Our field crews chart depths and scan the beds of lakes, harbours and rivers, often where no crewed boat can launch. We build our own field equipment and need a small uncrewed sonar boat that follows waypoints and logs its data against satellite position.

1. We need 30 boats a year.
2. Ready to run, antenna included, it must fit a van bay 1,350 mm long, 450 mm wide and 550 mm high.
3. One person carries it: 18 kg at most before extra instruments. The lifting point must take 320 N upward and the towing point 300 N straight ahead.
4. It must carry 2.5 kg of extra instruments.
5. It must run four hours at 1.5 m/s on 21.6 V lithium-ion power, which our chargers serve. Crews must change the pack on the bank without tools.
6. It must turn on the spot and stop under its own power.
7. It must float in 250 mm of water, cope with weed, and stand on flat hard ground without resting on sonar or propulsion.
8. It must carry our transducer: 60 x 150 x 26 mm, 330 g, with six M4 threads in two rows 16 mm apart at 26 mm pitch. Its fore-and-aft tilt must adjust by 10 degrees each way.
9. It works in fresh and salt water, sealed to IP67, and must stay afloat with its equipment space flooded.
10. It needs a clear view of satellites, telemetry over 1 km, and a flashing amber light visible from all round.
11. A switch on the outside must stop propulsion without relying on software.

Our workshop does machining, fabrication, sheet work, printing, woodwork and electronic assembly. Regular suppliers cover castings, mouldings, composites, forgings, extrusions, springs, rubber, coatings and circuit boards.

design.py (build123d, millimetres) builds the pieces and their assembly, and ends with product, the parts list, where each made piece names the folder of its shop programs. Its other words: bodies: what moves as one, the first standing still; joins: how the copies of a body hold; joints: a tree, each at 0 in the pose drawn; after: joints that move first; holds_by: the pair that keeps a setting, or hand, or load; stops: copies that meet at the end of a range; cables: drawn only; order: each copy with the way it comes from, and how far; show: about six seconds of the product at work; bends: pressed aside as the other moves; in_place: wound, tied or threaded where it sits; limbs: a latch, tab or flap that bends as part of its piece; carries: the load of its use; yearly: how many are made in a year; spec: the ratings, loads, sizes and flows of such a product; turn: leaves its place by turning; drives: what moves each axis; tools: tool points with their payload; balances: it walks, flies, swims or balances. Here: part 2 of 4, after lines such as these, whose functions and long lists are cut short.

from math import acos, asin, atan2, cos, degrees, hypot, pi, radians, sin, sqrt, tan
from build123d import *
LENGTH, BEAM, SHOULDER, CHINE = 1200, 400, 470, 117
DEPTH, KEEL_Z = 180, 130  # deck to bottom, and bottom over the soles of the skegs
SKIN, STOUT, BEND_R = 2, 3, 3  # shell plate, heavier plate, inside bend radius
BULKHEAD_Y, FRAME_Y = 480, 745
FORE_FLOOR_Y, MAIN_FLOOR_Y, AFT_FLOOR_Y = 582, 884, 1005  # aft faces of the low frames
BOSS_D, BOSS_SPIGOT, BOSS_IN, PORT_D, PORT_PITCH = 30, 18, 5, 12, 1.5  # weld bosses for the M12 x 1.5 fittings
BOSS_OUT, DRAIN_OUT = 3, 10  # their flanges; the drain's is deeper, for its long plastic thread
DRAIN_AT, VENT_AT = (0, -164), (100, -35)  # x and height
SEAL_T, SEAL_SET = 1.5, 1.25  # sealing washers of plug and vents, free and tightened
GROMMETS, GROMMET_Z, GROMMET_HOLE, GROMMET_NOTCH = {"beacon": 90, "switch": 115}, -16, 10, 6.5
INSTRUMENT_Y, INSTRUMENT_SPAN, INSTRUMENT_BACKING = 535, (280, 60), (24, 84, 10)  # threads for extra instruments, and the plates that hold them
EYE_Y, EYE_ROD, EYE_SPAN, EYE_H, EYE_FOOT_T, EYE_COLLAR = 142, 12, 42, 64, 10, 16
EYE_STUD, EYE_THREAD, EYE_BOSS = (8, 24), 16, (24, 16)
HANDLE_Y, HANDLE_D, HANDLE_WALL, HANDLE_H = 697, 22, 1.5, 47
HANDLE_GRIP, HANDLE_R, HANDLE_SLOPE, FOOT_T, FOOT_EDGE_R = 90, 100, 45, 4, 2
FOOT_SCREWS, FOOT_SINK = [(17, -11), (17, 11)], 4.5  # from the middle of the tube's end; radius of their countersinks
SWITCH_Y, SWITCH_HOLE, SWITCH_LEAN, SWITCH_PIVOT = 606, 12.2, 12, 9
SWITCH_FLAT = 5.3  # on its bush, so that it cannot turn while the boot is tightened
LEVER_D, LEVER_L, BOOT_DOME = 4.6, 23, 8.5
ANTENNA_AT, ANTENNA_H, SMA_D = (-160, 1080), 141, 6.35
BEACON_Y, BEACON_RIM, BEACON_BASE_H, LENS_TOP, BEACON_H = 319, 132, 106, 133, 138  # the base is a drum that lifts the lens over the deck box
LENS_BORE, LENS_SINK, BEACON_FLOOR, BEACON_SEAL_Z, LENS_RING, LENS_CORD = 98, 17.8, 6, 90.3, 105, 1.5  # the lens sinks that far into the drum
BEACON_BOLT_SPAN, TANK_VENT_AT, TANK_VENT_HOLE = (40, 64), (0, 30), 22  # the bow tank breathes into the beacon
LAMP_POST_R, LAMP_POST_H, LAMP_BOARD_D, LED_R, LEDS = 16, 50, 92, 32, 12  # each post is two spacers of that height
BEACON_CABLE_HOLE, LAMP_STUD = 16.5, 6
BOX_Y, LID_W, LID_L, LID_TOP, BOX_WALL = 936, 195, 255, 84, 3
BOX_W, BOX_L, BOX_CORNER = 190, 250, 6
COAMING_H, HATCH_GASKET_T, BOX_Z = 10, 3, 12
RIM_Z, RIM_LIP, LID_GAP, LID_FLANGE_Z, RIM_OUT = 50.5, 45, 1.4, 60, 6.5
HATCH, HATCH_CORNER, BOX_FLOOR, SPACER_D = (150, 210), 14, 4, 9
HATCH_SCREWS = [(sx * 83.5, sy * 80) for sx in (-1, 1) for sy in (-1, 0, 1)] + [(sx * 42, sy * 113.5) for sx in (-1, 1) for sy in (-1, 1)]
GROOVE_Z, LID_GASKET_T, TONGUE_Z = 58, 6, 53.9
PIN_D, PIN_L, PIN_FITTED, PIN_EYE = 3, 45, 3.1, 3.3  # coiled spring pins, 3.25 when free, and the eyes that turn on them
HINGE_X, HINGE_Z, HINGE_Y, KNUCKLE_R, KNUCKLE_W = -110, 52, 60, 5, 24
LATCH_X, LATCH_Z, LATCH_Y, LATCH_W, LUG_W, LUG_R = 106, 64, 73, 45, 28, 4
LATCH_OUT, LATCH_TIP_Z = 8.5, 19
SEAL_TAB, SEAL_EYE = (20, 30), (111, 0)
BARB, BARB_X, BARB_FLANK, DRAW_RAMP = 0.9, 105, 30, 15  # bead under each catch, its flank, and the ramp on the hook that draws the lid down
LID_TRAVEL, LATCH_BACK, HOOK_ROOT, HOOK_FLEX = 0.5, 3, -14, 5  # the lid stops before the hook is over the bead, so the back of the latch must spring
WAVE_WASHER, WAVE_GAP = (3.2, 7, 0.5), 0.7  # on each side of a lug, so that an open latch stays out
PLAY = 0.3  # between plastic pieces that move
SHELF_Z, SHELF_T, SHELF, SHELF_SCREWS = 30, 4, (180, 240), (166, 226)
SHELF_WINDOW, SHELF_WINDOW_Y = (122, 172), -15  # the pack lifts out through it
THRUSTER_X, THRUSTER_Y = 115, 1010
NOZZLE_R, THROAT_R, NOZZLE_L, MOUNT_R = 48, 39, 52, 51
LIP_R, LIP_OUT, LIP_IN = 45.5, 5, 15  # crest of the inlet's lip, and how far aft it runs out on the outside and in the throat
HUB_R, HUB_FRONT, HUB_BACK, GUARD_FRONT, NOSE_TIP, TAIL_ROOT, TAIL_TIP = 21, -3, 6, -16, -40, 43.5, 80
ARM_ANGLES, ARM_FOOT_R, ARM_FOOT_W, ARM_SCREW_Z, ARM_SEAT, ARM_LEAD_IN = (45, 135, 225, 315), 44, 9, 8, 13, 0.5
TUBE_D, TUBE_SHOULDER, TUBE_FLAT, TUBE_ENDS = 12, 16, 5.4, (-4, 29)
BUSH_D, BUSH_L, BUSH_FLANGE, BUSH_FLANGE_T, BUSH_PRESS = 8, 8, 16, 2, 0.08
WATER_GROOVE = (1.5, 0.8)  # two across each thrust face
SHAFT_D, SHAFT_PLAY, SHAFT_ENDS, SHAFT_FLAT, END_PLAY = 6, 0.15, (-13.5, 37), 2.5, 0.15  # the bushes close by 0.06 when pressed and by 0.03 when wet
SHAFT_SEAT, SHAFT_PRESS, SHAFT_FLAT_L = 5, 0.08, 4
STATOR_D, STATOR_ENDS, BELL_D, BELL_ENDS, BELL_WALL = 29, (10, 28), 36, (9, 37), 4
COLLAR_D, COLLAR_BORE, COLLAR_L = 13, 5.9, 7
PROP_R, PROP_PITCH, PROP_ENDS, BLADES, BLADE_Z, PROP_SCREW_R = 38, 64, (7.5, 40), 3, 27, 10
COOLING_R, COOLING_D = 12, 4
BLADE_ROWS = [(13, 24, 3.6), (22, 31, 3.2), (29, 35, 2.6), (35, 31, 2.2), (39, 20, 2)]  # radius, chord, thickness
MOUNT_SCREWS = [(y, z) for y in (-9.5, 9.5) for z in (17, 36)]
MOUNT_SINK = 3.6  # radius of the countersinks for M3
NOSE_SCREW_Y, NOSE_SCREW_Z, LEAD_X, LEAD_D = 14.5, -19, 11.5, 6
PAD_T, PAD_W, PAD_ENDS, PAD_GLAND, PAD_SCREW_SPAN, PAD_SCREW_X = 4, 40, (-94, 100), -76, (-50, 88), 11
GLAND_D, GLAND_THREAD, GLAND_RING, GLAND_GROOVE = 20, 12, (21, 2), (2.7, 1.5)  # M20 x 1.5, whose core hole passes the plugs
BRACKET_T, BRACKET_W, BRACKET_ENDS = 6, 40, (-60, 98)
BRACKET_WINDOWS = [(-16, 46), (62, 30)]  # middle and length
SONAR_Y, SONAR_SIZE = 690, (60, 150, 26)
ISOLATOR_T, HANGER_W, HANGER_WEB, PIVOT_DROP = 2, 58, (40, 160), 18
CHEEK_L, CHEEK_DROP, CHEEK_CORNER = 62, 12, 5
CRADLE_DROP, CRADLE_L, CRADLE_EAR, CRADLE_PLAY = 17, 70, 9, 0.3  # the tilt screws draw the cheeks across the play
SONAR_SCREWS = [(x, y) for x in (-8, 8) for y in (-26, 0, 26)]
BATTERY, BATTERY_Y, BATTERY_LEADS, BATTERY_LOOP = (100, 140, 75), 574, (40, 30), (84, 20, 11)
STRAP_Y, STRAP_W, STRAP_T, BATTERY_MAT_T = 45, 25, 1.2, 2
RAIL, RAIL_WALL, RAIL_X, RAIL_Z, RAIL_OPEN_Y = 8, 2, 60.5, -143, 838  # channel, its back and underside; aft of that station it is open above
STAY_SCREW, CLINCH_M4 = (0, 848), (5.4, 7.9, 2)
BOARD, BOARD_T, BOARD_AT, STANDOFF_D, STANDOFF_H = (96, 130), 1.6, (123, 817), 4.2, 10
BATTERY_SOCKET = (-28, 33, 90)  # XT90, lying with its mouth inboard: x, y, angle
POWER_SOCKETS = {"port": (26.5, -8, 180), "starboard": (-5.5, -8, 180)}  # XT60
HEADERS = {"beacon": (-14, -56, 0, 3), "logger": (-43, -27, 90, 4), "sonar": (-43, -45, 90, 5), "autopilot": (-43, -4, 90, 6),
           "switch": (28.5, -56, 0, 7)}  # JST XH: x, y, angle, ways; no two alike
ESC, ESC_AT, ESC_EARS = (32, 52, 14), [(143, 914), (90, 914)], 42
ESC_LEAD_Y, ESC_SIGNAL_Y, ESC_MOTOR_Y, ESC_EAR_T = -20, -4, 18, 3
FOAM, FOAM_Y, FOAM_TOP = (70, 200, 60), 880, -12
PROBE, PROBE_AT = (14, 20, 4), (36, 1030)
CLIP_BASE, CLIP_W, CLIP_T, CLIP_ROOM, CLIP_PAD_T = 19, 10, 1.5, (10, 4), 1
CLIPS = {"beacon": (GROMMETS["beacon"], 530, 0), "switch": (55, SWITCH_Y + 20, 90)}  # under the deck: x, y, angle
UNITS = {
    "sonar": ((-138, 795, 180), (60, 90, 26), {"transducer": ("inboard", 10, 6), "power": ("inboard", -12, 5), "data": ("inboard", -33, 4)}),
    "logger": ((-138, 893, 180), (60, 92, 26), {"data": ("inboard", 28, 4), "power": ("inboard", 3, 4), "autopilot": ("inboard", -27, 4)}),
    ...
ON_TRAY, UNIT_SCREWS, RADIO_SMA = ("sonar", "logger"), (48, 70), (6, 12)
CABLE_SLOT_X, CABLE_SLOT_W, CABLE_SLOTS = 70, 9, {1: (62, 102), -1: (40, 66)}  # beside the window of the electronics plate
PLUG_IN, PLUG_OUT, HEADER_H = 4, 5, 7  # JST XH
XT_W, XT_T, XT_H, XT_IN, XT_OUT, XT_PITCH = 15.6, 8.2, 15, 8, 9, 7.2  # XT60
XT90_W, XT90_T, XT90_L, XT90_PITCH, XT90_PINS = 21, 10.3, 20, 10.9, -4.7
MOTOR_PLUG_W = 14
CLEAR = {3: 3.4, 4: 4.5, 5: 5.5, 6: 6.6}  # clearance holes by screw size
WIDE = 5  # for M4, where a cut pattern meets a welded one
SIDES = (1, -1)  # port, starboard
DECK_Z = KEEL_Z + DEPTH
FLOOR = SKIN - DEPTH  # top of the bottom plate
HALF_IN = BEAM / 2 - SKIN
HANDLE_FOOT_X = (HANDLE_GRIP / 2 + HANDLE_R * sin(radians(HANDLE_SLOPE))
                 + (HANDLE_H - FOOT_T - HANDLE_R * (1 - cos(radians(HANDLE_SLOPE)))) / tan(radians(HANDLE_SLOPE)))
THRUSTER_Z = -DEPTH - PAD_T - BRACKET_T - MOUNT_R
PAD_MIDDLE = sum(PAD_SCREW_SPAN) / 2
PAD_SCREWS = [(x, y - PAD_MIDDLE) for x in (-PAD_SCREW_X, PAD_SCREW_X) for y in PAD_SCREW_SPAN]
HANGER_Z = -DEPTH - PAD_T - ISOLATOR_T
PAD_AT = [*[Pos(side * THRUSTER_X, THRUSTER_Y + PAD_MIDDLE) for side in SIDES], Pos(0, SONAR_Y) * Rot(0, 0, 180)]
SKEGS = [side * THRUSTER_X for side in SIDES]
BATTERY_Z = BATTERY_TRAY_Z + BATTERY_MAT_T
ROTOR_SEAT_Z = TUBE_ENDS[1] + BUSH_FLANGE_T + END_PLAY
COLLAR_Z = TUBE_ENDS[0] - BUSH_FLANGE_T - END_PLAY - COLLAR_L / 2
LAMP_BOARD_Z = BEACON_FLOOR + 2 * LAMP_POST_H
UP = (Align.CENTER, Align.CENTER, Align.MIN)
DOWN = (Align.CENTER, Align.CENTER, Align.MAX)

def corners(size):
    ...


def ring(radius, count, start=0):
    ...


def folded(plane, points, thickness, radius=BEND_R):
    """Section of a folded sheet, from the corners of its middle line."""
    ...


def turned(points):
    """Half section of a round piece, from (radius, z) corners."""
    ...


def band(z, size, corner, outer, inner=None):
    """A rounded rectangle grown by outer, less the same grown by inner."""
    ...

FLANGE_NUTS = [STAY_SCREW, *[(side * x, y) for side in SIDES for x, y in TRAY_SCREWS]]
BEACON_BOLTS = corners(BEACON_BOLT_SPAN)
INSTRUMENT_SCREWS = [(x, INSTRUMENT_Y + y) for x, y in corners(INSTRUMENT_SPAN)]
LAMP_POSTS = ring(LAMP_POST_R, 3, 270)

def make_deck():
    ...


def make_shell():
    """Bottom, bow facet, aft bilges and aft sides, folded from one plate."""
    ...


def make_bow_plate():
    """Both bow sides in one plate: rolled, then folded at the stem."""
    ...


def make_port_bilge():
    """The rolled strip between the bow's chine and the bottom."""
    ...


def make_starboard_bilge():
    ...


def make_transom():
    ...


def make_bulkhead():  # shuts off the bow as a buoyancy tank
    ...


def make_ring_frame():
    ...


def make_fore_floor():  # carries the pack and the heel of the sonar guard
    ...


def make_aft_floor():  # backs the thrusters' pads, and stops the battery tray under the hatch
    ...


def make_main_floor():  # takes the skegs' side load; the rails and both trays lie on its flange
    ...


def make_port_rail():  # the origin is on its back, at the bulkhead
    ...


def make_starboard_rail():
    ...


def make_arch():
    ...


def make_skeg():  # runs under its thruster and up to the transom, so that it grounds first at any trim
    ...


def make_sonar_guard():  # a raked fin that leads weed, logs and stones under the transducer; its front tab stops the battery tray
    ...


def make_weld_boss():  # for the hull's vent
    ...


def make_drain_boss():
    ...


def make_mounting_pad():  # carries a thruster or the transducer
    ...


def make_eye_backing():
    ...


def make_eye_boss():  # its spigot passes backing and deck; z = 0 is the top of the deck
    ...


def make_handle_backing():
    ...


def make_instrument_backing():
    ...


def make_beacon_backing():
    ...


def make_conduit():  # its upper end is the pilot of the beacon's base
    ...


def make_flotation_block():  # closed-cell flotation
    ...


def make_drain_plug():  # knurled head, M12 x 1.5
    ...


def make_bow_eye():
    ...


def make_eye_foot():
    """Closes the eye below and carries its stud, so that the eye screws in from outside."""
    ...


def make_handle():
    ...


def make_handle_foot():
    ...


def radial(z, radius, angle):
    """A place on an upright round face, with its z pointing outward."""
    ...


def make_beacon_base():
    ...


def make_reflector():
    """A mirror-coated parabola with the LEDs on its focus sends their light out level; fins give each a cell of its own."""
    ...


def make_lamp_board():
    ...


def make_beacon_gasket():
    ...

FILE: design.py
def make_main_switch():
    """Sealed toggle switch with an M12 x 0.75 bush; z = 0 is the top of the deck."""
    with BuildPart() as switch:
        with Locations((0, 0, -SKIN)):
            Box(30, 18, 22, align=DOWN)
            Cylinder(6, SKIN + SWITCH_PIVOT + 1, align=UP)
            with Locations((0, SWITCH_FLAT)):
                Box(12, 1, SKIN + SWITCH_PIVOT + 1, align=(Align.CENTER, Align.MIN, Align.MIN), mode=Mode.SUBTRACT)
        with Locations((0, 0, SWITCH_PIVOT)):
            Sphere(4.05, mode=Mode.SUBTRACT)
            Cone(4.05, 4.6, 1, align=UP, mode=Mode.SUBTRACT)
        with Locations((-10, 0, -SKIN - 22), (10, 0, -SKIN - 22)):
            Box(6.3, 0.8, 8, align=DOWN)
    return switch.part


def make_switch_lever():
    with BuildPart() as lever:
        Sphere(4)
        Cylinder(LEVER_D / 2, LEVER_L, align=UP)
    return lever.part


def make_switch_boot():
    """The nut and dome of the sealing boot; z = 0 lies on the washer."""
    with BuildPart() as boot:
        with BuildSketch():
            RegularPolygon(9, 6, major_radius=False)
        extrude(amount=SWITCH_PIVOT - 1)
        with Locations((0, 0, SWITCH_PIVOT - 1)):
            Sphere(BOOT_DOME, arc_size1=0, align=UP)
            Cone(5.5, 3, BOOT_DOME, align=UP, mode=Mode.SUBTRACT)
        Cylinder(6, SWITCH_PIVOT + 0.5, align=UP, mode=Mode.SUBTRACT)
    return boot.part


def make_boot_sleeve():
    """The part of the boot that moves with the lever."""
    with BuildPart() as sleeve:
        Cone(5.8, 3.7, LEVER_L, align=UP)
        with Locations((0, 0, LEVER_L)):
            Sphere(3.7, arc_size1=0, align=UP)
        Sphere(BOOT_DOME + 0.05, mode=Mode.SUBTRACT)
        Cylinder(LEVER_D / 2, LEVER_L, align=UP, mode=Mode.SUBTRACT)
    return sleeve.part


def make_washer(bore, outside, thickness):
    with BuildPart() as washer:
        Cylinder(outside / 2, thickness, align=UP)
        Hole(bore / 2)
    return washer.part


def make_antenna():
    """Whip on an SMA plug, 1/4-36; z = 0 is the top of the deck."""
    with BuildPart() as whip:
        revolve(turned([(0, 7), (SMA_D / 2, 7), (SMA_D / 2, 2), (4, 2), (4, 8), (3, 9), (3, 14), (1.8, 15), (1.6, ANTENNA_H - 20), (2.7, ANTENNA_H - 14),
                        (2.7, ANTENNA_H - 1), (1.7, ANTENNA_H), (0, ANTENNA_H)]), axis=Axis.Z)
    return whip.part


def make_antenna_jack():  # SMA bulkhead jack of the marine kind, with body and nut of passivated stainless steel
    with BuildPart() as jack:
        with BuildSketch(Plane.XY.offset(-SKIN)):
            RegularPolygon(5.5, 6, major_radius=False)
        extrude(amount=-3)
        with Locations((0, 0, -SKIN)):
            Cylinder(SMA_D / 2, SKIN + 6.5, align=UP)
            Cylinder(2.5, 14, align=DOWN)
    return jack.part


# ================================================================ deck box
# Box, lid and gasket are a stock hinged enclosure of moulded polycarbonate, IP67, which its supplier delivers with the floor cut out and drilled.
LID = (LID_W, LID_L)
LID_RIM_Z = RIM_Z + LID_GAP
LID_REACH = LID_W / 2 + RIM_OUT - HINGE_X  # from the hinge to the far edge of the lid
LID_PRESSED = -degrees(LID_TRAVEL / LID_REACH)  # down on its stops, while a hook rides over its bead
LATCH_IN = LUG_R + 1
BARB_RUN = BARB / tan(radians(BARB_FLANK))
LATCH_OPEN = 135 - degrees(asin(LUG_R / hypot(LATCH_IN, LATCH_IN)))  # its back meets the lid's lug
CATCH_X = LATCH_X + 2.5
HINGE_LUG_W = (PIN_L - KNUCKLE_W) / 2 - PLAY
HINGE_LUGS = [side * HINGE_Y + way * (PIN_L - HINGE_LUG_W) / 2 for side in (-1, 1) for way in (-1, 1)]


def make_box():
    size, lip, stop = (BOX_W, BOX_L), LID_W / 2 + RIM_OUT - 2.5, LID_RIM_Z - LID_TRAVEL
    with BuildPart() as box:
        extrude(band(BOX_Z, size, BOX_CORNER, 0), amount=RIM_Z - BOX_Z)
        extrude(band(RIM_LIP, LID, BOX_CORNER, RIM_OUT - 1), amount=RIM_Z - RIM_LIP)
        extrude(band(RIM_LIP, LID, BOX_CORNER, RIM_OUT - 3.5, -2.5), amount=2.5, mode=Mode.SUBTRACT)
        extrude(band(BOX_Z + BOX_FLOOR, size, BOX_CORNER, -BOX_WALL), amount=RIM_Z, mode=Mode.SUBTRACT)
        extrude(band(BOX_Z, HATCH, HATCH_CORNER, 0), amount=BOX_FLOOR, mode=Mode.SUBTRACT)
        extrude(band(RIM_Z, LID, BOX_CORNER, 2.25, -1.25), amount=TONGUE_Z - RIM_Z)  # sealing tongue
        for side in (-1, 1):
            with BuildSketch(Plane.XZ.offset(-side * LATCH_Y)):  # catch, with a bead under its edge and the lid's stop on top
                Polygon((BOX_W / 2, RIM_LIP), (BARB_X, RIM_LIP), (BARB_X + BARB_RUN, RIM_LIP - BARB), (CATCH_X - BARB, RIM_LIP - BARB),
                        (CATCH_X, RIM_LIP), (CATCH_X, stop), (lip, stop), (lip, RIM_Z), (BOX_W / 2, RIM_Z), align=None)
            extrude(amount=LATCH_W / 2 + 1.25, both=True)
            for way in (-1, 1):
                with BuildSketch(Plane.XZ.offset(-side * LATCH_Y - way * (LATCH_W / 2 + 2.5))):  # ribs beside the latch
                    Polygon((BOX_W / 2 - 1, BOX_Z), (BOX_W / 2 + 2, BOX_Z), (CATCH_X, RIM_LIP), (CATCH_X, RIM_Z), (BOX_W / 2 - 1, RIM_Z), align=None)
                extrude(amount=1.25, both=True)
        with BuildSketch(Plane.XY.offset(RIM_Z)):  # tab for a seal wire
            with Locations((LATCH_X, 0)):
                RectangleRounded(*SEAL_TAB, 4)
            with Locations(SEAL_EYE):
                Circle(2, mode=Mode.SUBTRACT)
        extrude(amount=-4)
        for y in HINGE_LUGS:
            with BuildSketch(Plane.XZ.offset(-y)):  # hinge lugs
                with Locations((HINGE_X, HINGE_Z)):
                    Circle(KNUCKLE_R)
                Polygon((HINGE_X - 3.4, HINGE_Z - 3.4), (-BOX_W / 2, BOX_Z + 14), (-BOX_W / 2, RIM_Z), (HINGE_X, RIM_Z), align=None)
            extrude(amount=HINGE_LUG_W / 2, both=True)
        with Locations((HINGE_X, 0, HINGE_Z)):
            Cylinder(PIN_D / 2, BOX_L, rotation=(90, 0, 0), mode=Mode.SUBTRACT)
        with Locations((0, 0, BOX_Z + BOX_FLOOR)):
            with Locations(*corners(SHELF_SCREWS)):  # posts for the electronics plate
                Cylinder(5, SHELF_Z - BOX_Z - BOX_FLOOR, align=UP)
            with Locations(*HATCH_SCREWS):
                Hole(WIDE / 2, BOX_FLOOR)
        with Locations((0, 0, SHELF_Z)), Locations(*corners(SHELF_SCREWS)):
            Hole(2.5, 9)  # M4 inserts
    return box.part


def make_lid():
    pin = Vector(HINGE_X, HINGE_Z)
    with BuildPart() as lid:
        extrude(band(LID_FLANGE_Z, LID, BOX_CORNER, 0), amount=LID_TOP - LID_FLANGE_Z)
        fillet(lid.edges().group_by(Axis.Z)[-1], 2.5)
        extrude(band(LID_RIM_Z, LID, BOX_CORNER, RIM_OUT), amount=LID_FLANGE_Z - LID_RIM_Z)
        fillet(lid.faces().filter_by(Plane.XY).sort_by(Axis.Z)[1].outer_wire().edges(), 1.5)
        extrude(band(LID_RIM_Z, LID, BOX_CORNER, RIM_OUT - 2.5, -3), amount=GROOVE_Z - LID_RIM_Z, mode=Mode.SUBTRACT)  # gasket groove
        extrude(band(LID_RIM_Z, LID, BOX_CORNER, -5), amount=LID_FLANGE_Z - LID_RIM_Z, mode=Mode.SUBTRACT)
        extrude(band(LID_FLANGE_Z, LID, BOX_CORNER, -BOX_WALL), amount=LID_TOP - BOX_WALL - LID_FLANGE_Z, mode=Mode.SUBTRACT)
        with Locations((LID_W / 2 + RIM_OUT + 1.5, 0, LID_FLANGE_Z - 3)):  # finger rail between the latches
            Box(6, 2 * LATCH_Y - LATCH_W - 20, 7, align=UP)
        with BuildSketch(Plane.XY.offset(LID_RIM_Z)), Locations(SEAL_EYE):  # eye for the seal wire, over the box's tab
            with Locations((-2, 0)):
                RectangleRounded(14, SEAL_TAB[1] / 2, 4)
            Circle(2, mode=Mode.SUBTRACT)
        extrude(amount=2.5)
        for side in (-1, 1):
            with BuildSketch(Plane.XZ.offset(-side * LATCH_Y)):  # lug for the latch
                with Locations((LATCH_X, LATCH_Z)):
                    Circle(LUG_R)
                Polygon((LID_W / 2 - 1, GROOVE_Z + 1), (LID_W / 2 + RIM_OUT - 1, GROOVE_Z + 1), (LATCH_X, LATCH_Z - LUG_R), (LATCH_X, LATCH_Z + LUG_R), (LID_W / 2 - 1, LATCH_Z + LUG_R), align=None)
            extrude(amount=LUG_W / 2, both=True)
            with Locations((LID_W / 2, side * LATCH_Y, LID_FLANGE_Z)):  # cored out behind the pin
                Box(LATCH_X - LUG_R - LID_W / 2, LUG_W - 8, LID_TOP, align=(Align.MIN, Align.CENTER, Align.MIN), mode=Mode.SUBTRACT)
            with BuildSketch(Plane.XZ.offset(-side * HINGE_Y)):  # hinge knuckle
                with Locations(pin):
                    Circle(KNUCKLE_R)
                Polygon(pin, (HINGE_X + 7.5, LID_RIM_Z), (HINGE_X + 7.5, LID_FLANGE_Z - 0.5), pin + Vector(-1.5, KNUCKLE_R - 0.3), align=None)
            extrude(amount=KNUCKLE_W / 2, both=True)
            for way in (-1, 0, 1):
                with BuildSketch(Plane.XZ.offset(-side * HINGE_Y - way * (KNUCKLE_W - BOX_WALL) / 2)):  # ribs that tie it into the wall
                    Polygon(pin, (HINGE_X + 7.5, GROOVE_Z + 1), (1 - LID_W / 2, GROOVE_Z + 1), (1 - LID_W / 2, LID_TOP - 8), pin + Vector(-3.5, 3), align=None)
                extrude(amount=BOX_WALL / 2, both=True)
        with Locations((LATCH_X, 0, LATCH_Z), (HINGE_X, 0, HINGE_Z)):
            Cylinder(PIN_EYE / 2, LID_L, rotation=(90, 0, 0), mode=Mode.SUBTRACT)
    return lid.part


def make_latch():
    """The origin is on its pin. Wedges lead the hook round the catch, its ramp draws the lid down, and it snaps in behind the bead."""
    hook, tip, crest, nose = RIM_LIP - LATCH_Z, LATCH_TIP_Z - LATCH_Z, BARB_X - LATCH_X - 0.2, BOX_W / 2 + 2 - LATCH_X
    back, shelf, chin = LATCH_OUT - LATCH_BACK, hook - BARB - 0.2, hook - 3
    stop, heel = LID_W / 2 + RIM_OUT + PLAY - LATCH_X, -LUG_R - 5
    with BuildPart() as latch:
        with BuildSketch(Plane.XZ) as side:
            Polygon((LATCH_IN, LATCH_IN), (LATCH_IN, heel), (back, heel - 1), (back, shelf), (crest + (hook - shelf) / tan(radians(BARB_FLANK)), shelf), (crest, hook), (crest - 1, hook),
                    (nose, hook - (crest - 1 - nose) * tan(radians(DRAW_RAMP))), (nose, chin), (LATCH_IN - 1, chin - 3), (LATCH_IN, chin - 6), (LATCH_IN, tip),
                    (LATCH_OUT - 1, tip), (LATCH_OUT, chin), (LATCH_OUT, LATCH_IN), align=None)
            fillet(side.vertices().filter_by(lambda v: v.X == LATCH_OUT and v.Y == LATCH_IN), 2)
        extrude(amount=LATCH_W / 2, both=True)
        with BuildSketch(Plane.XZ.offset(LUG_W / 2 + WAVE_GAP)):  # cheek; its heel meets the lid, so that the latch cannot swing in over the rim
            Circle(LUG_R)
            Polygon((stop, 0), (stop, heel), (LATCH_IN, heel), (LATCH_IN, LATCH_IN), (0, LUG_R), align=None)
        cheek = extrude(amount=(LATCH_W - LUG_W) / 2 - WAVE_GAP)
        with BuildSketch(Plane.XZ.offset(LATCH_W / 2)):
            Polygon((nose, chin), (LATCH_IN, tip), (LATCH_IN, chin), align=None)
        wedge = extrude(amount=-LATCH_BACK)
        mirror([cheek, wedge], about=Plane.XZ)
        Cylinder(PIN_D / 2, LATCH_W, rotation=(90, 0, 0), mode=Mode.SUBTRACT)
        with Locations(*[(LATCH_OUT, y, -4) for y in (-12, 12)]):
            Box(2, 12, 9, mode=Mode.SUBTRACT)  # grip pockets
    return latch.part


def hatch_ring(thickness, hole):
    with BuildPart() as plate:
        extrude(band(0, (BOX_W, BOX_L), BOX_CORNER, -1), amount=thickness)
        extrude(band(0, HATCH, HATCH_CORNER, 0), amount=thickness, mode=Mode.SUBTRACT)
        with Locations(*HATCH_SCREWS):
            Hole(hole / 2)
    return plate.part


def make_coaming():
    return hatch_ring(COAMING_H, 4)  # M4; the deck closes the holes from below


def make_hatch_gasket():
    return hatch_ring(HATCH_GASKET_T, SPACER_D + 0.5)


def make_lid_gasket():
    with BuildPart() as gasket:
        extrude(band(0, LID, BOX_CORNER, 3.8, -2.8), amount=LID_GASKET_T)
    return gasket.part


def make_electronics_plate():  # a frame round the pack's way out
    with BuildPart() as plate:
        with BuildSketch():
            RectangleRounded(*SHELF, 4)
            with Locations((0, SHELF_WINDOW_Y)):
                RectangleRounded(*SHELF_WINDOW, 5, mode=Mode.SUBTRACT)
            for side, (start, end) in CABLE_SLOTS.items():
                with Locations((side * CABLE_SLOT_X, (start + end) / 2)):
                    SlotOverall(end - start, CABLE_SLOT_W, rotation=90, mode=Mode.SUBTRACT)
        extrude(amount=SHELF_T)
        with Locations(*corners(SHELF_SCREWS)):
            Hole(CLEAR[4] / 2)
    return plate.part


# ================================================================ thrusters
ARM_SCREWS = [radial(ARM_SCREW_Z, NOZZLE_R - 0.3, angle) for angle in ARM_ANGLES]
ARM_INSERTS = [radial(ARM_SCREW_Z, ARM_FOOT_R - 0.1, angle) for angle in ARM_ANGLES]
MOUNT_INSERTS = [Pos(MOUNT_R, y, z) * Rot(0, 90, 0) for y, z in MOUNT_SCREWS]
NOSE_SCREWS = [(0, -NOSE_SCREW_Y), (0, NOSE_SCREW_Y)]
PROP_SCREWS = ring(PROP_SCREW_R, BLADES)
COOLING_HOLES = ring(COOLING_R, BLADES, 180 / BLADES)  # water enters behind the stator base, passes the coils and leaves here


def make_nozzle():
    """Ring nozzle with its mounting boss; four vanes carry the tail cone and a ring that keeps fingers out."""
    with BuildPart() as nozzle:
        with BuildSketch(Plane.XZ):
            with BuildLine():
                Bezier((NOZZLE_R, LIP_OUT), (NOZZLE_R, 0), (LIP_R, 0))
                Bezier((LIP_R, 0), (THROAT_R, 0), (THROAT_R, LIP_IN))
                Polyline((THROAT_R, LIP_IN), (THROAT_R, NOZZLE_L - 12), (THROAT_R + 1, NOZZLE_L), (THROAT_R + 3, NOZZLE_L))
                Line((NOZZLE_R, LIP_OUT), (NOZZLE_R, ARM_SEAT))
                TangentArc((NOZZLE_R, ARM_SEAT), (THROAT_R + 3, NOZZLE_L), tangent=(0, 1))
            make_face()
        revolve(axis=Axis.Z)
        with BuildSketch(Plane.YZ.offset(MOUNT_R)), Locations((0, sum(z for _, z in MOUNT_SCREWS) / 4)):
            RectangleRounded(30, 30, 5.5)
        extrude(amount=THROAT_R + 0.5 - MOUNT_R)
        with BuildSketch(Plane.XZ):
            with BuildLine():
                Polyline((HUB_R, TAIL_ROOT + 3), (HUB_R, TAIL_ROOT), (HUB_R - 2.5, TAIL_ROOT), (HUB_R - 4, TAIL_ROOT + 10), (3, TAIL_TIP - 8), (0, TAIL_TIP - 8), (0, TAIL_TIP), (1.5, TAIL_TIP))
                TangentArc((HUB_R, TAIL_ROOT + 3), (1.5, TAIL_TIP), tangent=(0, 1))
            make_face()
        revolve(axis=Axis.Z)
        with BuildSketch(Plane.XZ):
            Polygon((HUB_R - 2, TAIL_ROOT + 2), (THROAT_R + 1.5, NOZZLE_L - 10), (THROAT_R + 1.5, NOZZLE_L - 1), (HUB_R - 3, NOZZLE_L + 4), align=None)
        vane = extrude(amount=1.25, both=True, mode=Mode.PRIVATE)
        with PolarLocations(0, 4):
            add(vane)
        with BuildSketch(Plane.XZ), Locations(((HUB_R + THROAT_R + 1) / 2, NOZZLE_L - 2)):
            SlotOverall(6, 2, rotation=90)
        revolve(axis=Axis.Z)
        with PolarLocations(ARM_FOOT_R, len(ARM_ANGLES), ARM_ANGLES[0]):
            Box(10, ARM_FOOT_W + PLAY, ARM_SEAT, align=(Align.MAX, Align.CENTER, Align.MIN), mode=Mode.SUBTRACT)
        with Locations(*ARM_SCREWS):
            Cylinder(CLEAR[3] / 2, 6, align=DOWN, mode=Mode.SUBTRACT)
            with Locations((0, 0, -3.4)):
                Cone(0, 4, 4, align=UP, mode=Mode.SUBTRACT)
        with Locations(*MOUNT_INSERTS):
            Cylinder(2, 8, align=DOWN, mode=Mode.SUBTRACT)
    return nozzle.part


def make_stator_base():
    """Hub with four arms and the support tube that holds the stator and both bushes."""
    heel, seat = THROAT_R - 2, (TUBE_D - PLAY) / 2
    with BuildPart() as base:
        revolve(turned([(0, TUBE_ENDS[0]), (TUBE_SHOULDER / 2, TUBE_ENDS[0]), (TUBE_SHOULDER / 2, HUB_FRONT), (HUB_R, HUB_FRONT), (HUB_R, HUB_BACK), (TUBE_SHOULDER / 2, HUB_BACK),
                        (TUBE_SHOULDER / 2, STATOR_ENDS[0]), (seat, STATOR_ENDS[0]), (seat, TUBE_ENDS[1] - 0.4), (seat - 0.4, TUBE_ENDS[1]), (0, TUBE_ENDS[1])]), axis=Axis.Z)
        with Locations((TUBE_FLAT, 0, STATOR_ENDS[0])):  # flat that takes the stator's torque
            Box(2, TUBE_D, TUBE_ENDS[1], align=(Align.MIN, Align.CENTER, Align.MIN), mode=Mode.SUBTRACT)
        with BuildSketch(Plane.XZ):
            Polygon((HUB_R - 1, HUB_FRONT), (heel + 1, ARM_SEAT - 10), (heel + 1, ARM_SEAT - 1), (HUB_R - 1, HUB_BACK - 1), align=None)
        arm = extrude(amount=2, both=True, mode=Mode.PRIVATE)
        with PolarLocations(0, len(ARM_ANGLES), ARM_ANGLES[0]):
            add(arm)
            with Locations((heel, 0, ARM_SEAT)):
                Box(ARM_FOOT_R - 0.1 - heel, ARM_FOOT_W, 10, align=(Align.MIN, Align.CENTER, Align.MAX))
        chamfer(base.edges().filter_by_position(Axis.Z, ARM_SEAT - 0.01, ARM_SEAT + 0.01).filter_by(Plane.XY), ARM_LEAD_IN)
        with Locations(*ARM_INSERTS):
            Cylinder(2, 5.5, align=DOWN, mode=Mode.SUBTRACT)
        Hole(BUSH_D / 2)
        with Locations((LEAD_X, 0)):
            Hole(LEAD_D / 2 + PLAY)
        with Locations((0, 0, HUB_FRONT)), Locations(*NOSE_SCREWS):
            Cylinder(2, 6.5, align=UP, mode=Mode.SUBTRACT)
    return base.part


def make_weed_guard():
    rim, root_z, rim_z = NOZZLE_R - 3, GUARD_FRONT + 3, -2.5
    with BuildPart() as guard:
        with Locations((0, 0, GUARD_FRONT)):
            Cylinder(HUB_R, HUB_FRONT - GUARD_FRONT, align=UP)
        with BuildSketch(Plane.XZ), Locations((rim, rim_z), ((HUB_R + rim) / 2, (root_z + rim_z) / 2)):
            SlotOverall(4, 2.4, rotation=90)
        revolve(axis=Axis.Z)
        with BuildSketch(Plane.XZ):
            Polygon((HUB_R - 1, root_z - 2.5), (rim, rim_z - 1.4), (rim, rim_z + 1), (HUB_R - 1, root_z + 2), align=None)
        bar = extrude(amount=1, both=True, mode=Mode.PRIVATE)
        with PolarLocations(0, 8, 22.5):
            add(bar)
        with BuildSketch(Plane.XY.offset(GUARD_FRONT)):
            Circle((TUBE_SHOULDER + PLAY) / 2)
            with Locations((LEAD_X / 2, 0)):
                SlotCenterToCenter(LEAD_X, LEAD_D + 2 * PLAY)
            with Locations(*NOSE_SCREWS):
                Circle(CLEAR[3] / 2)
        extrude(amount=HUB_FRONT - GUARD_FRONT, mode=Mode.SUBTRACT)
    return guard.part


def make_nose_cone():
    with BuildPart() as nose:
        with BuildSketch(Plane.XZ):
            with BuildLine():
                Spline((0, NOSE_TIP), (HUB_R - 6, NOSE_TIP + 9), (HUB_R, GUARD_FRONT), tangents=((1, 0), (0, 1)))
                Polyline((HUB_R, GUARD_FRONT), (TUBE_SHOULDER / 2, GUARD_FRONT), (TUBE_SHOULDER / 2, GUARD_FRONT + 1), (TUBE_SHOULDER / 2 - 0.5, GUARD_FRONT + 1.5), (0, GUARD_FRONT + 1.5), (0, NOSE_TIP))
            make_face()
        revolve(axis=Axis.Z)
        with Locations((LEAD_X, 0)):
            Hole(LEAD_D / 2 + PLAY)
        with Locations((0, 0, NOSE_SCREW_Z)), Locations(*NOSE_SCREWS):
            Hole(CLEAR[3] / 2)
            Cylinder(3.1, -NOSE_TIP, align=DOWN, mode=Mode.SUBTRACT)
    return nose.part


def make_port_propeller():
    """A hub that slips over the magnet bell, with left-handed twisted blades."""
    bore = (BELL_D + PLAY) / 2
    with BuildPart() as prop:
        for radius, chord, thickness in BLADE_ROWS:
            with BuildSketch(Plane.YZ.offset(radius)), Locations((0, BLADE_Z)):
                Ellipse(chord / 2, thickness / 2, rotation=-degrees(atan2(PROP_PITCH, 2 * pi * radius)))
        blade = loft(mode=Mode.PRIVATE)
        with PolarLocations(0, BLADES):
            add(blade)
        Cylinder(PROP_R, PROP_ENDS[1], align=UP, mode=Mode.INTERSECT)
        with Locations((0, 0, PROP_ENDS[0])):
            Cylinder(HUB_R, PROP_ENDS[1] - PROP_ENDS[0], align=UP)
        revolve(turned([(0, PROP_ENDS[0]), (BELL_D / 2 + 0.6, PROP_ENDS[0]), (bore, PROP_ENDS[0] + 1), (bore, BELL_ENDS[1]), (0, BELL_ENDS[1])]), axis=Axis.Z, mode=Mode.SUBTRACT)
        with Locations(*PROP_SCREWS):
            Hole(CLEAR[3] / 2)
        with Locations(*COOLING_HOLES):
            Hole(COOLING_D / 2)
    return prop.part


def make_starboard_propeller():
    with BuildPart() as prop:
        add(make_port_propeller().mirror(Plane.XZ))
    return prop.part


def make_propeller_shaft():  # the rotor's seat is knurled
    journal, seat = (SHAFT_D - SHAFT_PLAY) / 2, (SHAFT_SEAT + SHAFT_PRESS) / 2
    with BuildPart() as shaft:
        revolve(turned([(0, SHAFT_ENDS[0]), (journal - 0.4, SHAFT_ENDS[0]), (journal, SHAFT_ENDS[0] + 0.4), (journal, ROTOR_SEAT_Z), (seat, ROTOR_SEAT_Z),
                        (seat, SHAFT_ENDS[1] - 0.8), (seat - 0.3, SHAFT_ENDS[1]), (0, SHAFT_ENDS[1])]), axis=Axis.Z)
        with Locations((SHAFT_FLAT, 0, COLLAR_Z)):  # flat for the collar's set screw
            Box(2, SHAFT_D, SHAFT_FLAT_L, align=(Align.MIN, Align.CENTER, Align.CENTER), mode=Mode.SUBTRACT)
    return shaft.part


def make_shaft_bush():  # bearing-grade acetal, water-lubricated and knurled outside; z = 0 is the underside of its flange
    body = (BUSH_D + BUSH_PRESS) / 2
    with BuildPart() as bush:
        revolve(turned([(SHAFT_D / 2, BUSH_FLANGE_T), (BUSH_FLANGE / 2, BUSH_FLANGE_T), (BUSH_FLANGE / 2, 0), (body, 0), (body, 0.7 - BUSH_L), (body - 0.3, -BUSH_L), (SHAFT_D / 2, -BUSH_L)]), axis=Axis.Z)
        with Locations((0, 0, BUSH_FLANGE_T)), PolarLocations(0, 2, angular_range=180):  # grooves that flush and cool the thrust face
            Box(2 * BUSH_FLANGE, *WATER_GROOVE, align=DOWN, mode=Mode.SUBTRACT)
    return bush.part


def make_shaft_collar():
    with BuildPart() as collar:
        Cylinder(COLLAR_D / 2, COLLAR_L)
        chamfer(collar.edges().filter_by(GeomType.CIRCLE), 0.4)
        Hole(COLLAR_BORE / 2)
        Cylinder(1.5, COLLAR_D, rotation=(0, 90, 0), align=UP, mode=Mode.SUBTRACT)  # M3
    return collar.part


def make_thruster_bracket():  # z = 0 lies on the pad, y runs aft from the lip of the nozzle
    with BuildPart() as bracket:
        with BuildSketch():
            with Locations((0, sum(BRACKET_ENDS) / 2)):
                RectangleRounded(BRACKET_W, BRACKET_ENDS[1] - BRACKET_ENDS[0], 9)
            for middle, length in BRACKET_WINDOWS:
                with Locations((0, middle)):
                    SlotOverall(length, BRACKET_W / 2, rotation=90, mode=Mode.SUBTRACT)
        extrude(amount=-BRACKET_T)
        with Locations((0, PAD_MIDDLE)), Locations(*PAD_SCREWS):
            Hole(CLEAR[5] / 2)
        with Locations(*MOUNT_SCREWS):
            CounterSinkHole(CLEAR[3] / 2, MOUNT_SINK, counter_sink_angle=90)
    return bracket.part


def make_stator():
    """Twelve potted coils, 260 rpm per volt."""
    middle, length = sum(STATOR_ENDS) / 2, STATOR_ENDS[1] - STATOR_ENDS[0]
    with BuildPart() as stator:
        with Locations((0, 0, middle)):
            Cylinder(STATOR_D / 2, length - 4)
            with PolarLocations(STATOR_D / 2, 12, 15):
                Box(3, 1.2, length, mode=Mode.SUBTRACT)
            Cylinder(STATOR_D / 2 - 1.6, length)
        with Locations((LEAD_X, 0, HUB_BACK)):
            Cylinder(LEAD_D / 2 - 0.2, middle - HUB_BACK - 5, align=UP)
        with BuildSketch():
            Circle(TUBE_D / 2)
            split(bisect_by=Plane.YZ.offset(TUBE_FLAT + PLAY / 2), keep=Keep.BOTTOM)
        extrude(amount=TUBE_ENDS[1], mode=Mode.SUBTRACT)
    return stator.part


def make_magnet_bell():
    """Steel ring with fourteen magnets, closed by an end wall whose hub is the thrust collar."""
    wall = BELL_ENDS[1] - BELL_WALL
    with BuildPart() as bell:
        revolve(turned([(SHAFT_SEAT / 2, ROTOR_SEAT_Z), (BUSH_FLANGE / 2, ROTOR_SEAT_Z), (BUSH_FLANGE / 2, wall), (BELL_D / 2 - 1.3, wall), (BELL_D / 2 - 1.3, BELL_ENDS[0]), (BELL_D / 2, BELL_ENDS[0]),
                        (BELL_D / 2, BELL_ENDS[1] - 0.5), (BELL_D / 2 - 0.5, BELL_ENDS[1]), (SHAFT_SEAT / 2, BELL_ENDS[1])]), axis=Axis.Z)
        with Locations((0, 0, sum(STATOR_ENDS) / 2)), PolarLocations(STATOR_D / 2 + 0.5, 14):
            Box(1.9, 5, 15, align=(Align.MIN, Align.CENTER, Align.CENTER))
        with Locations(*PROP_SCREWS):
            Hole(1.5)
        with Locations(*COOLING_HOLES):
            Hole(COOLING_D / 2)
    return bell.part

# ================================================================ sonar
def make_isolator():
    with BuildPart() as plate:
        with BuildSketch():
            RectangleRounded(*HANGER_WEB, 8)
        extrude(amount=ISOLATOR_T)
        with Locations(*PAD_SCREWS):
            Hole(CLEAR[5] / 2)
    return plate.part


def make_transducer_hanger():  # z = 0 is the top of its web
    x, drop = (HANGER_W - STOUT) / 2, PIVOT_DROP + CHEEK_DROP
    with BuildPart() as hanger:
        extrude(folded(Plane.XZ, [(-x, -drop), (-x, -STOUT / 2), (x, -STOUT / 2), (x, -drop)], STOUT, BEND_R + 1), amount=CHEEK_L / 2, both=True)
        fillet(hanger.edges().filter_by(Axis.X).group_by(Axis.Z)[0], CHEEK_CORNER)
        with BuildSketch():
            RectangleRounded(*HANGER_WEB, 8)
        extrude(amount=-STOUT)
        with Locations(*PAD_SCREWS):
            Hole(CLEAR[5] / 2)
        with Locations((0, 0, -PIVOT_DROP)):
            Cylinder(CLEAR[6] / 2, HANGER_W, rotation=(0, 90, 0), mode=Mode.SUBTRACT)
    return hanger.part


CRADLE_W = HANGER_W - 2 * STOUT - CRADLE_PLAY


def make_transducer_cradle():  # the origin is on the tilt axis
    x, web = (CRADLE_W - STOUT) / 2, STOUT / 2 - CRADLE_DROP
    with BuildPart() as cradle:
        extrude(folded(Plane.XZ, [(-x, CRADLE_EAR), (-x, web), (x, web), (x, CRADLE_EAR)], STOUT, BEND_R + 1), amount=CRADLE_L / 2, both=True)
        with BuildSketch(Plane.YZ) as side:
            Polygon((-CRADLE_L / 2, -CRADLE_DROP), (CRADLE_L / 2, -CRADLE_DROP), (CRADLE_L / 2, -3), (CRADLE_EAR, CRADLE_EAR), (-CRADLE_EAR, CRADLE_EAR), (-CRADLE_L / 2, -3), align=None)
            fillet(side.vertices().filter_by(lambda v: v.Y > -CRADLE_DROP), 5)
        extrude(amount=CRADLE_W, both=True, mode=Mode.INTERSECT)
        Cylinder(8.7 / 2, CRADLE_W, rotation=(0, 90, 0), mode=Mode.SUBTRACT)  # M6 clinch nuts
        with Locations(*SONAR_SCREWS):
            Hole(CLEAR[4] / 2)
    return cradle.part


def make_transducer():
    """Side-scan and depth transducer; z = 0 is its top."""
    width, length, height = SONAR_SIZE
    with BuildPart() as transducer:
        with BuildSketch() as plan:
            Polygon((-width / 2, length / 2), (-width / 2, -length / 4), (0, -length / 2 - 12), (width / 2, -length / 4), (width / 2, length / 2), align=None)
            fillet(plan.vertices(), 14)
        extrude(amount=height, dir=(0, 0, -1))
        fillet(transducer.edges().group_by(Axis.Z)[0], 9)
        with Locations(*SONAR_SCREWS):
            Hole(2, 8)
    return transducer.part


# ================================================================ bought units
def make_battery():
    span, width, height = BATTERY_LOOP
    with BuildPart() as pack:
        Box(*BATTERY, align=UP)
        fillet(pack.edges().filter_by(Axis.Y), 3)
        with Locations((BATTERY_LEADS[0], BATTERY[1] / 2, BATTERY_LEADS[1])):
            Box(16, 8, 10)  # strain relief of its leads
        with BuildSketch(Plane.XZ), Locations((0, BATTERY[2])):  # lifting loop
            RectangleRounded(span, 2 * height, 8)
            RectangleRounded(span - 4, 2 * height - 4, 6, mode=Mode.SUBTRACT)
        extrude(amount=width / 2, both=True)
    return pack.part


def make_strap():  # z = 0 is the underside of the battery
    low, high = -BATTERY_MAT_T - STOUT, BATTERY[2]
    with BuildPart() as strap:
        with BuildSketch(Plane.XZ):
            with Locations((0, (low + high) / 2)):
                RectangleRounded(BATTERY[0] + 2 * STRAP_T, high - low + 2 * STRAP_T, 1 + STRAP_T)
                RectangleRounded(BATTERY[0], high - low, 1, mode=Mode.SUBTRACT)
            with Locations((0, high + 1.5 * STRAP_T)):
                Rectangle(60, STRAP_T)  # hook-and-loop lap
        extrude(amount=STRAP_W / 2, both=True)
    return strap.part


def plug_face(ways):
    """Keyed section of a signal plug."""
    with BuildSketch() as face:
        Rectangle(2.5 * ways + 1, 4)
        with Locations((0, 2)):
            Rectangle(2, 1)
    return face.sketch


def make_plug(ways):  # z = 0 is the mouth of its socket
    with BuildPart() as plug:
        extrude(plug_face(ways), amount=-PLUG_IN)
        Box(2.5 * ways + 2.4, 5, PLUG_OUT, align=UP)
    return plug.part


def make_header(ways):  # JST XH, upright
    with BuildPart() as header:
        Box(2.5 * ways + 2.4, 5.8, HEADER_H, align=UP)
        extrude(Pos(0, 0, HEADER_H) * plug_face(ways), amount=-PLUG_IN, mode=Mode.SUBTRACT)
    return header.part


def xt_face(wall, width=XT_W, thickness=XT_T):
    """Keyed section of a power plug."""
    with BuildSketch() as face:
        Rectangle(width - 2 * wall, thickness - 2 * wall)
        chamfer(face.vertices().group_by(Axis.X)[0], 2.2)
    return face.sketch


def make_xt_socket(width=XT_W, thickness=XT_T, length=XT_H):
    with BuildPart() as socket:
        extrude(xt_face(0, width, thickness), amount=length)
        extrude(Pos(0, 0, length) * xt_face(1, width, thickness), amount=-XT_IN, mode=Mode.SUBTRACT)
    return socket.part


def make_power_plug(width, thickness=XT_T):  # z = 0 is the mouth of its socket
    with BuildPart() as plug:
        extrude(xt_face(1, width, thickness), amount=-XT_IN)
        extrude(xt_face(0, width, thickness), amount=XT_OUT)
    return plug.part


def make_speed_controller():
    with BuildPart() as esc:
        Box(*ESC, align=UP)
        with BuildSketch():
            SlotOverall(ESC_EARS + 8, 10)
        extrude(amount=ESC_EAR_T)
        with Locations((0, 0, ESC[2])), Locations(*[(x, 0) for x in (-12, -8, 8, 12)]):
            Box(2, 24, 8, mode=Mode.SUBTRACT)  # fins
        with Locations((-ESC_EARS / 2, 0), (ESC_EARS / 2, 0)):
            Hole(CLEAR[3] / 2)
        extrude(Pos(0, ESC_MOTOR_Y, ESC[2]) * xt_face(1, MOTOR_PLUG_W), amount=-XT_IN, mode=Mode.SUBTRACT)
        extrude(Pos(0, ESC_SIGNAL_Y, ESC[2]) * plug_face(2), amount=-PLUG_IN, mode=Mode.SUBTRACT)
    return esc.part


def unit_socket(name, socket):
    """The mouth of a socket on its unit, with z pointing out."""
    (width, _, height), (face, along, _) = UNITS[name][1], UNITS[name][2][socket]
    if face == "top":
        return Pos(0, along, height)
    return Plane((-width / 2, along, height / 2), x_dir=(0, 1, 0), z_dir=(-1, 0, 0)).location


def make_unit(name):
    _, size, sockets = UNITS[name]
    with BuildPart() as unit:
        with BuildSketch():
            if name == "gnss":
                Circle(size[0] / 2)
            else:
                RectangleRounded(*size[:2], 3)
        extrude(amount=size[2])
        chamfer(unit.edges().group_by(Axis.Z)[-1], 1)
        for socket, (_, _, ways) in sockets.items():
            extrude(unit_socket(name, socket) * plug_face(ways), amount=-PLUG_IN, mode=Mode.SUBTRACT)
        if name in ON_TRAY:
            with Locations(*corners(UNIT_SCREWS)):
                Cylinder(1.5, 7, align=UP, mode=Mode.SUBTRACT)
        if name == "radio":
            with Locations((RADIO_SMA[0], size[1] / 2, size[2] / 2)):
                Cylinder(4, RADIO_SMA[1], rotation=(-90, 0, 0), align=UP)  # SMA socket with the plug of its lead
    return unit.part


def make_leak_probe():
    with BuildPart() as probe:
        Box(*PROBE, align=UP)
        chamfer(probe.edges().group_by(Axis.Z)[-1], 1)
    return probe.part


def make_gland():  # M20 x 1.5, with a groove for its O-ring in the flange
    inner, outer, depth = GLAND_RING[0] / 2, GLAND_RING[0] / 2 + GLAND_GROOVE[0], GLAND_GROOVE[1]
    with BuildPart() as gland:
        revolve(turned([(0, -GLAND_THREAD), (GLAND_D / 2, -GLAND_THREAD), (GLAND_D / 2, 0), (inner, 0), (inner, depth), (outer, depth), (outer, 0), (14.5, 0), (14.5, 3),
                        (GLAND_D / 2, 3), (GLAND_D / 2, 8), (11.5, 8), (11.5, 16), (7, 20), (0, 20)]), axis=Axis.Z)
        for z, height in ((3, 4), (8, 6)):  # body and dome nut
            with BuildSketch(Plane.XY.offset(z)):
                RegularPolygon(12, 6, major_radius=False)
            extrude(amount=height)
        Hole(LEAD_D / 2)
    return gland.part


def make_vent():  # membrane vent, M12 x 1.5
    with BuildPart() as vent:
        revolve(turned([(0, -8), (6, -8), (6, 3), (7.5, 3), (7.5, 6), (6, 7.5), (0, 7.5)]), axis=Axis.Z)
        with BuildSketch():
            RegularPolygon(8, 6, major_radius=False)
        extrude(amount=3)
    return vent.part


def make_grommet():  # z = 0 is the middle of the plate
    seat = GROMMET_HOLE / 2
    with BuildPart() as grommet:
        revolve(turned([(3, -2.5), (seat + 1, -2.5), (seat + 1.5, -SKIN / 2), (seat, -SKIN / 2), (seat, SKIN / 2), (seat + 1.5, SKIN / 2), (seat + 1, 2.5), (3, 2.5)]), axis=Axis.Z)
    return grommet.part


def make_clip_pad():
    with BuildPart() as pad:
        Box(CLIP_BASE, CLIP_BASE, CLIP_PAD_T, align=UP)
    return pad.part


def make_cable_clip():  # z = 0 lies on its pad; the lead runs along y, and is pushed in past the lip of the sprung arm
    width, height = CLIP_ROOM
    with BuildPart() as clip:
        Box(CLIP_BASE, CLIP_BASE, CLIP_T, align=DOWN)
        with Locations((0, 0, -CLIP_T)):
            Box(width + 2 * CLIP_T, CLIP_W, height + CLIP_T, align=DOWN)
            Box(width, CLIP_W, height, align=DOWN, mode=Mode.SUBTRACT)
            Box(width, CLIP_W, CLIP_T, align=(Align.MIN, Align.CENTER, Align.MAX), mode=Mode.SUBTRACT)
    return clip.part


def make_o_ring(bore, cord):
    with BuildPart() as o_ring:
        Torus((bore + cord) / 2, cord / 2)
    return o_ring.part


# ================================================================ standard parts
KEY = {3: 2, 4: 2.5, 5: 3, 6: 4}  # hexagon keys of button and countersunk heads


def socket_screw(size, length, head, top, key):
    """A shank toward -z under a head given by its (radius, z) corners."""
    with BuildPart() as screw:
        revolve(turned([(0, -length), (0.39 * size, -length), (size / 2, 0.12 * size - length), *head, (0, top)]), axis=Axis.Z)
        with BuildSketch(Plane.XY.offset(top)):
            RegularPolygon(key / 2, 6, major_radius=False)
        extrude(amount=-0.4 * size, mode=Mode.SUBTRACT)
    return screw.part


def make_button_screw(size, length):  # ISO 7380
    rim, top = {3: 5.7, 4: 7.6, 5: 9.5, 6: 10.5}[size] / 2, 0.55 * size
    return socket_screw(size, length, [(size / 2, 0), (rim, 0), (rim, 0.15 * top), (0.9 * rim, 0.4 * top), (0.7 * rim, 0.75 * top), (0.46 * rim, top)], top, KEY[size])


def make_cap_screw(size, length):  # ISO 4762
    rim = {3: 5.5, 6: 10}[size] / 2
    return socket_screw(size, length, [(size / 2, 0), (rim, 0), (rim, 0.9 * size), (0.9 * rim, size)], size, size * 5 / 6)


def make_countersunk_screw(size, length):  # ISO 10642
    return socket_screw(size, length, [(size / 2, -0.62 * size), (1.12 * size, 0)], 0, KEY[size])


def make_set_screw(size, length):  # ISO 4026
    return socket_screw(size, length, [(size / 2, 0)], 0, size / 2)


def make_insert(size, length):
    with BuildPart() as insert:
        Cylinder((size + 1) / 2, length, align=DOWN)
        Hole(size / 2)
    return insert.part


def make_clinch_nut(size, shank, outside, height):
    with BuildPart() as nut:
        Cylinder(outside / 2, height, align=UP)
        Cylinder(shank / 2, 0.9, align=DOWN)
        Hole(size / 2)
    return nut.part


def make_thumb_screw():  # DIN 464, M4 x 10
    with BuildPart() as screw:
        revolve(turned([(0, -10), (1.6, -10), (2, -9.6), (2, 0), (4, 0), (4, 6), (8, 6), (8, 9.5), (0, 9.5)]), axis=Axis.Z)
    return screw.part


def make_stud(size, length):
    with BuildPart() as stud:
        Cylinder(size / 2, length, align=DOWN)
    return stud.part


def make_hex_nut(bore, flats, height):
    with BuildPart() as nut:
        with BuildSketch():
            RegularPolygon(flats / 2, 6, major_radius=False)
        extrude(amount=height)
        Hole(bore / 2)
    return nut.part


def make_hex_spacer():  # M3, male and female
    with BuildPart() as spacer:
        with BuildSketch():
            RegularPolygon(2.75, 6, major_radius=False)
        extrude(amount=LAMP_POST_H)
        Cylinder(1.5, LAMP_STUD, align=DOWN)
        with Locations((0, 0, LAMP_POST_H)):
            Hole(1.5, 8)
    return spacer.part


def make_pin():  # ISO 8750
    with BuildPart() as pin:
        Cylinder(PIN_FITTED / 2, PIN_L, align=UP)
        chamfer(pin.edges().filter_by(GeomType.CIRCLE), 0.3)
        Hole(PIN_D / 4)
    return pin.part


# ================================================================ places
HULL = Pos(0, 0, DECK_Z)
FLIP, AFT = Rot(180, 0, 0), Rot(-90, 0, 0)  # turn a piece's z down, or aft
BOX, BEACON, SWITCH = HULL * Pos(0, BOX_Y), HULL * Pos(0, BEACON_Y), HULL * Pos(0, SWITCH_Y)
CLIP_AT = {name: HULL * Pos(x, y, -SKIN - CLIP_PAD_T) * Rot(0, 0, angle) for name, (x, y, angle) in CLIPS.items()}
TOGGLE = SWITCH * Pos(0, 0, SWITCH_PIVOT) * Rot(0, -SWITCH_LEAN, 0)
EYE, ANTENNA = HULL * Pos(0, EYE_Y), HULL * Pos(ANTENNA_AT)
FEET = [HULL * Pos(0, HANDLE_Y) * Rot(0, 0, angle) * Pos(HANDLE_FOOT_X, 0) for angle in (0, 180)]
THRUSTERS = [HULL * Plane((side * THRUSTER_X, THRUSTER_Y, THRUSTER_Z), x_dir=(0, 0, 1), z_dir=(0, 1, 0)).location for side in SIDES]
BRACKETS = [HULL * Pos(side * THRUSTER_X, THRUSTER_Y, -DEPTH - PAD_T) for side in SIDES]
PADS = [HULL * Pos(0, 0, -DEPTH) * place for place in PAD_AT]
GLANDS = [place * Pos(0, PAD_GLAND - PAD_MIDDLE, -PAD_T) * FLIP for place in PADS]
HANGER = HULL * Pos(0, SONAR_Y, HANGER_Z)
CRADLE = HANGER * Pos(0, 0, -PIVOT_DROP)
DRAIN, VENT_BOSS = [HULL * Pos(x, LENGTH, z) * AFT for x, z in (DRAIN_AT, VENT_AT)]
VENTS = [VENT_BOSS * Pos(0, 0, BOSS_OUT), BEACON * Pos(*TANK_VENT_AT, -SKIN)]
LATCHES = [BOX * Pos(LATCH_X, y, LATCH_Z) for y in (-LATCH_Y, LATCH_Y)]
PACK = HULL * Pos(0, BATTERY_Y, BATTERY_Z)
TRAYS = HULL * Pos(0, 0, RAIL_Z)
BOARD_TOP = TRAYS * Pos(*BOARD_AT, STANDOFF_H + BOARD_T)
ESCS = [TRAYS * Pos(x, y, STOUT) for x, y in ESC_AT]
UNIT_AT = {name: (TRAYS * Pos(x, y, STOUT) if name in ON_TRAY else BOX * Pos(x, y, SHELF_Z + SHELF_T)) * Rot(0, 0, angle) for name, ((x, y, angle), _, _) in UNITS.items()}
XT_SOCKETS = [BOARD_TOP * Pos(x, y) * Rot(0, 0, angle) for x, y, angle in POWER_SOCKETS.values()]
XT90_SOCKET = BOARD_TOP * Pos(*BATTERY_SOCKET[:2], XT90_T / 2) * Rot(0, 0, BATTERY_SOCKET[2]) * AFT
HEADER_AT = {**{name: (BOARD_TOP * Pos(x, y) * Rot(0, 0, angle), ways) for name, (x, y, angle, ways) in HEADERS.items()},
             "lamp": (BEACON * Pos(0, 0, LAMP_BOARD_Z) * FLIP, HEADERS["beacon"][3])}
# The mouth of every signal socket, and the ways of its plug.
MOUTHS = {
    **{("board", name): (place * Pos(0, 0, HEADER_H), ways) for name, (place, ways) in HEADER_AT.items()},
    **{("controller", name): (place * Pos(0, ESC_SIGNAL_Y, ESC[2]), 2) for name, place in zip(("port", "starboard"), ESCS)},
    **{(name, socket): (UNIT_AT[name] * unit_socket(name, socket), ways) for name, (_, _, sockets) in UNITS.items() for socket, (_, _, ways) in sockets.items()},
}
XT_MOUTHS = [place * Pos(0, 0, XT_H) for place in XT_SOCKETS]
XT90_MOUTH = XT90_SOCKET * Pos(0, 0, XT90_L)
MOTOR_MOUTHS = [place * Pos(0, ESC_MOTOR_Y, ESC[2]) for place in ESCS]


def copies(shape, places, within=None):
    """One copy at each place, in each of the frames."""
    places = [place if isinstance(place, Location) else Pos(place) for place in places]
    return [frame * place * shape for frame in within or [Location()] for place in places]


def of_ways(table, count):
    return [place for place, ways in table.values() if ways == count]


if __name__ == "__main__":
    assembly = Compound(children=[
        HULL * make_shell(),  # Shell-1
        HULL * make_deck(),  # Deck-1
        HULL * make_bow_plate(),  # Bow plate-1
        HULL * make_port_bilge(),  # Port bilge-1
        HULL * make_starboard_bilge(),  # Starboard bilge-1
        HULL * Pos(0, LENGTH) * make_transom(),  # Transom-1
        HULL * Pos(0, BULKHEAD_Y) * make_bulkhead(),  # Bulkhead-1
        HULL * Pos(0, FRAME_Y) * make_ring_frame(),  # Ring frame-1
        HULL * Pos(0, FORE_FLOOR_Y) * make_fore_floor(),  # Fore floor-1
        HULL * Pos(0, MAIN_FLOOR_Y) * make_main_floor(),  # Main floor-1
        HULL * Pos(0, AFT_FLOOR_Y) * make_aft_floor(),  # Aft floor-1
        *copies(make_clinch_nut(4, *CLINCH_M4), [Pos(x, y, -SKIN) * FLIP for x, y in FLANGE_NUTS], [TRAYS]),  # Floor nut
        TRAYS * Pos(RAIL_X, BULKHEAD_Y, RAIL / 2) * make_port_rail(),  # Port rail-1
        TRAYS * Pos(-RAIL_X, BULKHEAD_Y, RAIL / 2) * make_starboard_rail(),  # Starboard rail-1
        HULL * make_arch(),  # Arch-1
        *copies(make_skeg(), [(x, 0, KEEL_Z) for x in SKEGS]),  # Skeg
        Pos(0, 0, KEEL_Z) * make_sonar_guard(),  # Sonar guard-1
        *copies(make_mounting_pad(), PADS),  # Mounting pad
        VENT_BOSS * make_weld_boss(),  # Weld boss-1
        DRAIN * make_drain_boss(),  # Drain boss-1
        BOX * make_coaming(),  # Coaming-1
        EYE * Pos(0, 0, -SKIN) * make_eye_backing(),  # Eye backing-1
        EYE * make_eye_boss(),  # Eye boss-1
        *copies(make_handle_backing(), [(0, 0, -SKIN)], FEET),  # Handle backing
        *copies(make_instrument_backing(), [(side * INSTRUMENT_SPAN[0] / 2, INSTRUMENT_Y, -SKIN) for side in SIDES], [HULL]),  # Instrument backing
        BEACON * Pos(0, 0, -SKIN) * make_beacon_backing(),  # Beacon backing-1
        BEACON * make_conduit(),  # Conduit-1
        *copies(make_flotation_block(), [(side * (HALF_IN - FOAM[0] / 2), FOAM_Y, FOAM_TOP) for side in SIDES], [HULL]),  # Flotation block
        DRAIN * Pos(0, 0, DRAIN_OUT) * make_washer(PORT_D, 20, SEAL_T),  # Drain seal-1
        DRAIN * Pos(0, 0, DRAIN_OUT + SEAL_SET) * make_drain_plug(),  # Drain plug-1
        *copies(make_washer(PORT_D, 16, SEAL_T), VENTS),  # Vent seal
        *copies(make_vent(), [(0, 0, SEAL_SET)], VENTS),  # Vent
        *copies(make_gland(), GLANDS),  # Cable gland
        *copies(make_o_ring(*GLAND_RING), [(0, 0, GLAND_GROOVE[1] / 2)], GLANDS),  # Gland O-ring
        *copies(make_grommet(), [Pos(x, FRAME_Y - SKIN / 2, GROMMET_Z) * AFT for x in GROMMETS.values()], [HULL]),  # Grommet
        *copies(make_cable_clip(), CLIP_AT.values()),  # Cable clip
        *copies(make_clip_pad(), CLIP_AT.values()),  # Clip pad
        HULL * Pos(*PROBE_AT, FLOOR) * make_leak_probe(),  # Leak probe-1

        EYE * make_bow_eye(),  # Bow eye-1
        EYE * make_eye_foot(),  # Eye foot-1
        EYE * Pos(0, 0, EYE_FOOT_T) * make_stud(*EYE_STUD),  # Eye stud-1
        HULL * Pos(0, HANDLE_Y) * make_handle(),  # Handle-1
        *copies(make_handle_foot(), FEET),  # Handle foot
        *copies(make_countersunk_screw(4, 12), FOOT_SCREWS, [place * Pos(0, 0, FOOT_T) for place in FEET]),  # Handle screw
        *copies(make_button_screw(4, 8), INSTRUMENT_SCREWS, [HULL]),  # Instrument screw
        SWITCH * make_main_switch(),  # Main switch-1
        TOGGLE * make_switch_lever(),  # Switch lever-1
        SWITCH * make_washer(SWITCH_HOLE, 32, 1),  # Switch washer-1
        SWITCH * Pos(0, 0, 1) * make_switch_boot(),  # Switch boot-1
        TOGGLE * make_boot_sleeve(),  # Boot sleeve-1
        ANTENNA * make_antenna_jack(),  # Antenna jack-1
        ANTENNA * make_hex_nut(SMA_D, 8, 2),  # Antenna nut-1
        ANTENNA * make_antenna(),  # Antenna-1

        BEACON * make_beacon_gasket(),  # Beacon gasket-1
        BEACON * make_beacon_base(),  # Beacon base-1
        *copies(make_washer(4.3, 9, 0.8), BEACON_BOLTS, [BEACON * Pos(0, 0, BEACON_FLOOR)]),  # Beacon washer
        *copies(make_button_screw(4, 14), BEACON_BOLTS, [BEACON * Pos(0, 0, BEACON_FLOOR + 0.8)]),  # Beacon bolt
        *copies(make_hex_spacer(), LAMP_POSTS, [BEACON * Pos(0, 0, BEACON_FLOOR + k * LAMP_POST_H) for k in (0, 1)]),  # Lamp spacer
        BEACON * Pos(0, 0, LAMP_BOARD_Z) * make_lamp_board(),  # Lamp board-1
        BEACON * Pos(0, 0, LAMP_BOARD_Z + BOARD_T) * make_reflector(),  # Reflector-1
